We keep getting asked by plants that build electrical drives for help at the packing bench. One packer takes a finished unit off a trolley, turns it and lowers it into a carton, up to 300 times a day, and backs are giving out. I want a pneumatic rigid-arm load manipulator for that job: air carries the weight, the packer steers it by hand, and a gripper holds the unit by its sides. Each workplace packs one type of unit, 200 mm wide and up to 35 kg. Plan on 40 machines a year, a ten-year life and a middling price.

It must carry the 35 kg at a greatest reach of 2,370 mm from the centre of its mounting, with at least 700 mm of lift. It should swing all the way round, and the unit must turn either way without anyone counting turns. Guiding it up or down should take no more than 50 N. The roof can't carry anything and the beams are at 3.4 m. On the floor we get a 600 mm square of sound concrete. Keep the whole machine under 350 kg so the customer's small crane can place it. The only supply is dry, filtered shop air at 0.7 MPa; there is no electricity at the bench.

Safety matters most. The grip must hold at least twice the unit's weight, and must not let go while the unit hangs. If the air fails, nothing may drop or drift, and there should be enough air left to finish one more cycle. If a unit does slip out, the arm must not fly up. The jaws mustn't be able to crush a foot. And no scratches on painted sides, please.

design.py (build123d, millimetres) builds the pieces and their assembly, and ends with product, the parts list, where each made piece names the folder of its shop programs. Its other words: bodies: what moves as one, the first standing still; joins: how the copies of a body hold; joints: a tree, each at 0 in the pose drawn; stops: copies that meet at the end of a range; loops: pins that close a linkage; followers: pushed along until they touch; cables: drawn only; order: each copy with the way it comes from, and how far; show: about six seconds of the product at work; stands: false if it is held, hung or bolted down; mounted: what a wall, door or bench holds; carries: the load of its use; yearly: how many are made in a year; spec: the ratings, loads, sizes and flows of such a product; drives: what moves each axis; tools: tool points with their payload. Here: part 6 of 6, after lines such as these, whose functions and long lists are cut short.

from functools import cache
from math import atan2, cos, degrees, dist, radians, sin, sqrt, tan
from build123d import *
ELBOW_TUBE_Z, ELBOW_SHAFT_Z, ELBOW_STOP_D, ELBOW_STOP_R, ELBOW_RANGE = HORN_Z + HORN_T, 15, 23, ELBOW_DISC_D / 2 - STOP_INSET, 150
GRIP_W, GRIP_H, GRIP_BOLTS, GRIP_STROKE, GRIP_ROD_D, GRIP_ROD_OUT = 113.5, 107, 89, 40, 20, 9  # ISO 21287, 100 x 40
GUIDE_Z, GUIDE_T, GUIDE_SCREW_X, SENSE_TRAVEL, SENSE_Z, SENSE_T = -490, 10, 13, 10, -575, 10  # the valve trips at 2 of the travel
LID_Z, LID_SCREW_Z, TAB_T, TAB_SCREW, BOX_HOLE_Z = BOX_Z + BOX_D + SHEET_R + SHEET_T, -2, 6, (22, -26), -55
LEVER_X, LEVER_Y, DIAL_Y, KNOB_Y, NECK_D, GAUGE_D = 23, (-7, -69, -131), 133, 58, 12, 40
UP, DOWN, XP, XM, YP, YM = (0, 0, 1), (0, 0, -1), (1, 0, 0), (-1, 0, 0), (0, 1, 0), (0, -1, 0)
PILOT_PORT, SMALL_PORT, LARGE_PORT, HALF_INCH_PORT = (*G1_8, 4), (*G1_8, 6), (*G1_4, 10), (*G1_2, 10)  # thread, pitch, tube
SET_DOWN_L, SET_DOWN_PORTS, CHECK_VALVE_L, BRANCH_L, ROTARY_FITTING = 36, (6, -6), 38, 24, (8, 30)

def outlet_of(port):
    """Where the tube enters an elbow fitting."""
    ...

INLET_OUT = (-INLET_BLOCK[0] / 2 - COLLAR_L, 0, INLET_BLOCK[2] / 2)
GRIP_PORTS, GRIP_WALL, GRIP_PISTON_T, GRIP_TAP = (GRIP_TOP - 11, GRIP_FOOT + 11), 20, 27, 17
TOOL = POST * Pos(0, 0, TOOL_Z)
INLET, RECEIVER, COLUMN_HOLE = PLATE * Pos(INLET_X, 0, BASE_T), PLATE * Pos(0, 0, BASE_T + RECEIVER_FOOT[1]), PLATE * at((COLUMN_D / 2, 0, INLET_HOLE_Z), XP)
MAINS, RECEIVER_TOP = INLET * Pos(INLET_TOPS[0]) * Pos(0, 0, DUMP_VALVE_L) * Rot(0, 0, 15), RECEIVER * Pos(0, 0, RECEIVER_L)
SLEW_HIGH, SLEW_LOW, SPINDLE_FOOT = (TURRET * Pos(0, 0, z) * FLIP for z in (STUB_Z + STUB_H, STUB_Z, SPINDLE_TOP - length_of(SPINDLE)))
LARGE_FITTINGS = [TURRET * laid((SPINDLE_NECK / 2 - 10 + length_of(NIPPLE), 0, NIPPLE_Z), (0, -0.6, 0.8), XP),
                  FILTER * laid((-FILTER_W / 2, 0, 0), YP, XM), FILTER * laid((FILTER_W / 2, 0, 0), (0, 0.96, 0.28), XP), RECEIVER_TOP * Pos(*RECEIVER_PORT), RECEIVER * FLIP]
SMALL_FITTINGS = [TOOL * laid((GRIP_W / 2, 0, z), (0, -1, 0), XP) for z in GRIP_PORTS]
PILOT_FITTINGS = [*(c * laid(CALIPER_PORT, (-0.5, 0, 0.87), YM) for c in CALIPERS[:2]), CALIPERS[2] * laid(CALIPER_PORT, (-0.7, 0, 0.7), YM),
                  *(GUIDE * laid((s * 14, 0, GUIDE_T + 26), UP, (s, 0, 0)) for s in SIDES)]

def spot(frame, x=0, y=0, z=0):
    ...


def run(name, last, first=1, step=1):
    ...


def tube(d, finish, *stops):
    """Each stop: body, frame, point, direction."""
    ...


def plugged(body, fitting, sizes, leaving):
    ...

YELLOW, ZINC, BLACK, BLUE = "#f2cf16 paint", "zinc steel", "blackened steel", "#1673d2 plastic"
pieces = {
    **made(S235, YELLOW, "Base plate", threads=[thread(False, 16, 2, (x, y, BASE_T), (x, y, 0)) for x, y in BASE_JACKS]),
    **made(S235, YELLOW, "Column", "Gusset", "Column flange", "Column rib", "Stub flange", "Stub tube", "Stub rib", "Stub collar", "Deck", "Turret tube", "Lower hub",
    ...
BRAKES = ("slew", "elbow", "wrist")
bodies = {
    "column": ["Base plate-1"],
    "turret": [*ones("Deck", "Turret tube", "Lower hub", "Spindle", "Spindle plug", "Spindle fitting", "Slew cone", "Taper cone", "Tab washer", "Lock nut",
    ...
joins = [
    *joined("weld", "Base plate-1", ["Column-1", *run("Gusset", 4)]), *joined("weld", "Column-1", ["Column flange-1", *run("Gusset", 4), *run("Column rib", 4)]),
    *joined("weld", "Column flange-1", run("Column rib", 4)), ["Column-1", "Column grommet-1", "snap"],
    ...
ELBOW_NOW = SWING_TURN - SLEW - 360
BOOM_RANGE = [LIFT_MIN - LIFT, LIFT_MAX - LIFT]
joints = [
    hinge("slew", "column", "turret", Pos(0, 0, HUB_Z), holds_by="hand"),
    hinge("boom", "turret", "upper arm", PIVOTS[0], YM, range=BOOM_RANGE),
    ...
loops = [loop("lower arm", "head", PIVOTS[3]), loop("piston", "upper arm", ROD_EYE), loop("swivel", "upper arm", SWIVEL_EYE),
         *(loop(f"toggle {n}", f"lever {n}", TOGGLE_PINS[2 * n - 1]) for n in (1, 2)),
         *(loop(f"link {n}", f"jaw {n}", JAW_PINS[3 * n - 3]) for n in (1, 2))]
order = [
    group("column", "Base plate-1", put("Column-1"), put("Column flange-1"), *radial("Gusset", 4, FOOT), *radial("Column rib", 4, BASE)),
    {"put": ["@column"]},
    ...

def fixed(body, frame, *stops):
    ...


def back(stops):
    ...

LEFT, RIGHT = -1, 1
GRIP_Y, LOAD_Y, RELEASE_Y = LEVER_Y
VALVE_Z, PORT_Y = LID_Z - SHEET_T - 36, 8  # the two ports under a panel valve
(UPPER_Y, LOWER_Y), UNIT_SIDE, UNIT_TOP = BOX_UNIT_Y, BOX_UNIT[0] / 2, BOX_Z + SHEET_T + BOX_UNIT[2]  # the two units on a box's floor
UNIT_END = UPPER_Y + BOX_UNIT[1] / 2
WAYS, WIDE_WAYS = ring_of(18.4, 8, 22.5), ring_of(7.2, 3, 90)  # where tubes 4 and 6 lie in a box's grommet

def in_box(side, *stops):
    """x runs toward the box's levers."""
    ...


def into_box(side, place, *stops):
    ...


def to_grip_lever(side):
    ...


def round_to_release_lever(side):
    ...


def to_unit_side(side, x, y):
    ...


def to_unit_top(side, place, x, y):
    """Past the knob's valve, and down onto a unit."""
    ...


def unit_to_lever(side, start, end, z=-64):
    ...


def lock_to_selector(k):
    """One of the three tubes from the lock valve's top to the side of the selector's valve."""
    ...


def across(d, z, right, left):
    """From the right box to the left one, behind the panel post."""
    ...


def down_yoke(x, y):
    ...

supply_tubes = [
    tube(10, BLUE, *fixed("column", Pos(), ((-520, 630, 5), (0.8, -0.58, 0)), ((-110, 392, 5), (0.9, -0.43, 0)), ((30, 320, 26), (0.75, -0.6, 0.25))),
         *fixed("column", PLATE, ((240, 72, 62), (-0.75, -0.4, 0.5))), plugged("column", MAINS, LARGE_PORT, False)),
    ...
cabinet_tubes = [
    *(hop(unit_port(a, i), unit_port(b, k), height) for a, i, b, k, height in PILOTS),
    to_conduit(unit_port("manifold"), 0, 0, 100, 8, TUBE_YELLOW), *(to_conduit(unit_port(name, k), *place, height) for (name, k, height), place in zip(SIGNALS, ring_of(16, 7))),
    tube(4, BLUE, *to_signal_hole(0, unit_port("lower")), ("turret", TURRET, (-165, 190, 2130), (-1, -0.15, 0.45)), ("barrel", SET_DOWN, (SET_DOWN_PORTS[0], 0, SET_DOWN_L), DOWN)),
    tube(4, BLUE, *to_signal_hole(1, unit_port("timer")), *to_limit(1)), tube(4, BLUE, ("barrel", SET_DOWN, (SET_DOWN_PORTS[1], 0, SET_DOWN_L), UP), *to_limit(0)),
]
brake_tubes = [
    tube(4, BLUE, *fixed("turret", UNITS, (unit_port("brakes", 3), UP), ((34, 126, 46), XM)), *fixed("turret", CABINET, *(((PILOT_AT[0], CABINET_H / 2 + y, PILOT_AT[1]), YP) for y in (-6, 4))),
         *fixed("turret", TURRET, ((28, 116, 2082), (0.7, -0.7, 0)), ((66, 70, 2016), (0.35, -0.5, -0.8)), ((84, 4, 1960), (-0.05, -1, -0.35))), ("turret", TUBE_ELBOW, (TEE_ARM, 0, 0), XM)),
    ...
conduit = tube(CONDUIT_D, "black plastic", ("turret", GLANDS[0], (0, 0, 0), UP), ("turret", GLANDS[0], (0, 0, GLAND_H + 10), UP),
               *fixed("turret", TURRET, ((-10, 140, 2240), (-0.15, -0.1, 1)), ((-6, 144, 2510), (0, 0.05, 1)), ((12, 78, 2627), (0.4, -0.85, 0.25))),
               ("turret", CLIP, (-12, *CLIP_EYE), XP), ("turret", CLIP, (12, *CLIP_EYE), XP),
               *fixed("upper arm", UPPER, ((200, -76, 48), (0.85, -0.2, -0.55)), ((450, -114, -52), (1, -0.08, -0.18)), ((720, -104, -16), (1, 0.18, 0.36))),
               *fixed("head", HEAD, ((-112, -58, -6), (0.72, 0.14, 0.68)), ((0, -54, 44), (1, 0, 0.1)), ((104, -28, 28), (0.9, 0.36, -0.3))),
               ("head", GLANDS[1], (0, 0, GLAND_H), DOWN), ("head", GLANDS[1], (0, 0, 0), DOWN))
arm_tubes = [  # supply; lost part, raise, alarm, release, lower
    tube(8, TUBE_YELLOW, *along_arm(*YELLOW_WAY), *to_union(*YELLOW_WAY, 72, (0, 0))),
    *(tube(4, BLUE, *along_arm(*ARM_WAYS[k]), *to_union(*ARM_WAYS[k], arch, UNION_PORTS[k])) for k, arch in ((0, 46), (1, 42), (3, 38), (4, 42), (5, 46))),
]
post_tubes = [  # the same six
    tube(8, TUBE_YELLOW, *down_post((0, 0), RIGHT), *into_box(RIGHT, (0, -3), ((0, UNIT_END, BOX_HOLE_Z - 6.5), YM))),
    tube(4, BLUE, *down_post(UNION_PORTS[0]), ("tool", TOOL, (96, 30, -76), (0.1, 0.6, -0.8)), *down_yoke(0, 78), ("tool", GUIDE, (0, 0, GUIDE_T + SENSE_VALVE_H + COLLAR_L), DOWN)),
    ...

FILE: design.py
panel_tubes = [
    tube(6, BLUE, *in_box(RIGHT, ((-UNIT_SIDE, UNIT_END - 10, -56), XM), ((-38, 20, -46), (0, 1, 0.25)), ((-10, KNOB_Y, -34), XP))),  # manifold to regulator
    tube(4, BLUE, *in_box(RIGHT, ((6, KNOB_Y + 16, -36), YP), ((6, DIAL_Y, LID_Z - 24), UP))),  # regulator to gauge
    across(6, 9, into_box(RIGHT, (0, 4.1), ((-3, KNOB_Y + 16, -36), YM)), into_box(LEFT, WIDE_WAYS[0], ((0, UNIT_END, -54), YM))),  # regulator to grip valve
    *(tube(6, BLUE, *back(into_box(LEFT, place, ((2 * place[0], UNIT_END, -66), YM))), ("tool", TOOL, (112, -100, z), (-0.7, 0.7, 0)), plugged("tool", fitting, SMALL_PORT, False))
      for place, z, fitting in zip(WIDE_WAYS[:0:-1], (-78, -112), SMALL_FITTINGS)),  # grip valve to cylinder
    tube(4, BLUE, ("tool", SMALL_FITTINGS[1], (0, 0, BRANCH_L), UP), ("tool", TOOL, (126, 0, sum(GRIP_PORTS) / 2), UP), ("tool", SMALL_FITTINGS[0], (0, 0, CHECK_VALVE_L), DOWN)),  # the check valve's pilot
    tube(4, BLUE, *unit_to_lever(RIGHT, UPPER_Y - 14, GRIP_Y - PORT_Y)), across(4, 2, to_grip_lever(RIGHT), to_grip_lever(LEFT)), tube(4, BLUE, *unit_to_lever(LEFT, UPPER_Y - 14, GRIP_Y - PORT_Y)),  # grip
    tube(4, BLUE, *back(to_unit_top(LEFT, WAYS[6], -5, UPPER_Y)), *fixed("tool", TOOL, ((140, -20, -94), YP), ((96, 62, -124), (-0.6, 0.35, -0.7))), *down_yoke(10, 68),
         plugged("tool", PILOT_FITTINGS[3], PILOT_PORT, False)),  # grip valve to sense valve
    tube(4, BLUE, *back(to_unit_top(RIGHT, WAYS[1], -2, LOWER_Y + 14)), ("tool", TOOL, (112, 110, -84), (-0.8, -0.45, -0.3)), *down_yoke(-10, 72),
         plugged("tool", PILOT_FITTINGS[4], PILOT_PORT, False)),  # sense valve to load relay
    tube(4, BLUE, *unit_to_lever(RIGHT, UPPER_Y + 18, LOAD_Y + PORT_Y, -70)), tube(4, BLUE, *unit_to_lever(RIGHT, LOWER_Y, LOAD_Y - PORT_Y)),  # manifold, load lever, load relay
    tube(4, BLUE, *in_box(RIGHT, ((UNIT_SIDE, UPPER_Y - 24, -70), XP), ((40, RELEASE_Y + 38, -64), (0, -1, 0.3)), ((LEVER_X, RELEASE_Y + PORT_Y, VALVE_Z), UP))),  # manifold to release lever
    across(4, -4, round_to_release_lever(RIGHT), round_to_release_lever(LEFT)),  # and on to the left one
    across(4, -16, to_unit_side(RIGHT, -30, UPPER_Y + 24), to_unit_side(LEFT, -38, LOWER_Y + 10)),  # manifold to lock valve
    *(tube(4, BLUE, *lock_to_selector(k)) for k in range(3)),  # the supply for setting, the set pilot, and the held air
    across(4, -10, into_box(RIGHT, WAYS[3], ((-28, 90, -62), YM), ((-30, UPPER_Y + 14, -66), YM), ((-UNIT_SIDE, UPPER_Y - 8, -66), XP)),
           into_box(LEFT, WAYS[3], ((-12, KNOB_Y + 24, -48), YM), ((0, KNOB_Y - PORT_Y, VALVE_Z), UP))),  # selector to the manifold's run gallery
]
cables = [*supply_tubes, *cabinet_tubes, *brake_tubes, conduit, *arm_tubes, *post_tubes, *panel_tubes]

product = {
    "name": "Pneumatic rigid-arm manipulator",
    "yearly": 40,
    "pieces": pieces,
    "bodies": bodies,
    "joins": joins,
    "joints": joints,
    "loops": loops,
    "stops": [{"joint": "boom", "at": BOOM_RANGE[1], "between": ["Buffer washer-1", "Stop collar-1"]}, {"joint": "boom", "at": BOOM_RANGE[0], "between": ["Buffer washer-2", "Stop collar-3"]},
              {"joint": "elbow", "at": -ELBOW_RANGE - ELBOW_NOW, "between": ["Elbow buffer-1", "Stop horn-1"]},
              {"joint": "elbow", "at": ELBOW_RANGE - ELBOW_NOW, "between": ["Elbow buffer-1", "Stop horn-2"]}],
    "followers": [{"joint": "sense valve", "between": ["Sense valve stem-1", "Sense pin-1"], "toward": -1},
                  {"joint": "limit valve", "between": ["Limit roller-1", "Stop collar-3"], "toward": -1}],
    # The regulators set the limits, so the peak is no higher: 11,470 mm2 on the lift cylinder's rod side at 0.6 MPa, 240 from the pivot with the boom level;
    # 7,850 mm2 in the grip cylinder at 0.25 MPa; each caliper's springs press with 1,270 N, and 0.5 MPa on 3,040 mm2 lift them.
    # The boom's brake is the blocking valve, which shuts the air in the cylinder
    "drives": [{"joint": "boom", "by": ["Cylinder barrel-1", "Piston rod-1"], "rated": 1640, "peak": 1640, "speed": 30, "brake": True},
               {"joint": "grip", "by": ["Grip cylinder-1", "Grip rod-1"], "rated": 1960, "peak": 1960, "speed": 40},
               *({"joint": f"{axis} brake", "by": [f"Caliper cylinder-{n}", f"Caliper pad-{n}"], "rated": 1270, "peak": 1270, "speed": 10} for n, axis in enumerate(BRAKES, 1))],
    # With the elbow swung out by hand, the tool stands 2,372 from the column's axis.
    "tools": [{"on": "Yoke top-1", "at": spot(TOOL, 0, 0, -660), "payload_kg": 35}],
    "cables": cables,
    "order": order,
    "show": [{"move": {"elbow": 50, "slew": 25, "wrist": -20}, "seconds": 1.3}, {"move": {"boom": -35}, "seconds": 1.2}, {"move": {"part sensor": SENSE_TRAVEL, "grip": GRIP_STROKE}, "seconds": 0.6},
             {"move": {"boom": -5}, "seconds": 1}, {"move": {"slew": -60, "elbow": 150, "wrist": 70}, "seconds": 1.8}, {"move": {"boom": -40}, "seconds": 1.1},
             {"move": {"grip": 0, "part sensor": 0}, "seconds": 0.6}],
    "carries": [{"on": ["Blade-1", "Blade-2"], "newtons": 430}],
    "stands": False,
    "mounted": ["Base plate-1", *run("Anchor stud", 8)],
    "spec": {"grams": 270000,
             "size": [None, None, 3000], "loads": [{"in": "Spindle-1", "bar": 7}, {"in": "Receiver-1", "bar": 8}, {"in": "Cylinder barrel-1", "bar": 7}],
             "flows": [{"of": "air", "bar": 7, "in": spot(MAINS, 18, 0, outlet_of(LARGE_PORT)[2]), "out": spot(INLET * Pos(INLET_OUT), 4), "bore": 5},
                       {"of": "air", "bar": 7, "in": spot(LARGE_FITTINGS[4], 18, 0, outlet_of(LARGE_PORT)[2]), "out": spot(LARGE_FITTINGS[3], 18, 0, outlet_of(LARGE_PORT)[2]), "bore": 5},
                       {"of": "air", "bar": 7, "in": spot(SPINDLE_FOOT, 0, 0, sum(ROTARY_FITTING) - 4), "out": spot(LARGE_FITTINGS[0], 18, 0, outlet_of(LARGE_PORT)[2]), "bore": 5}]},
}
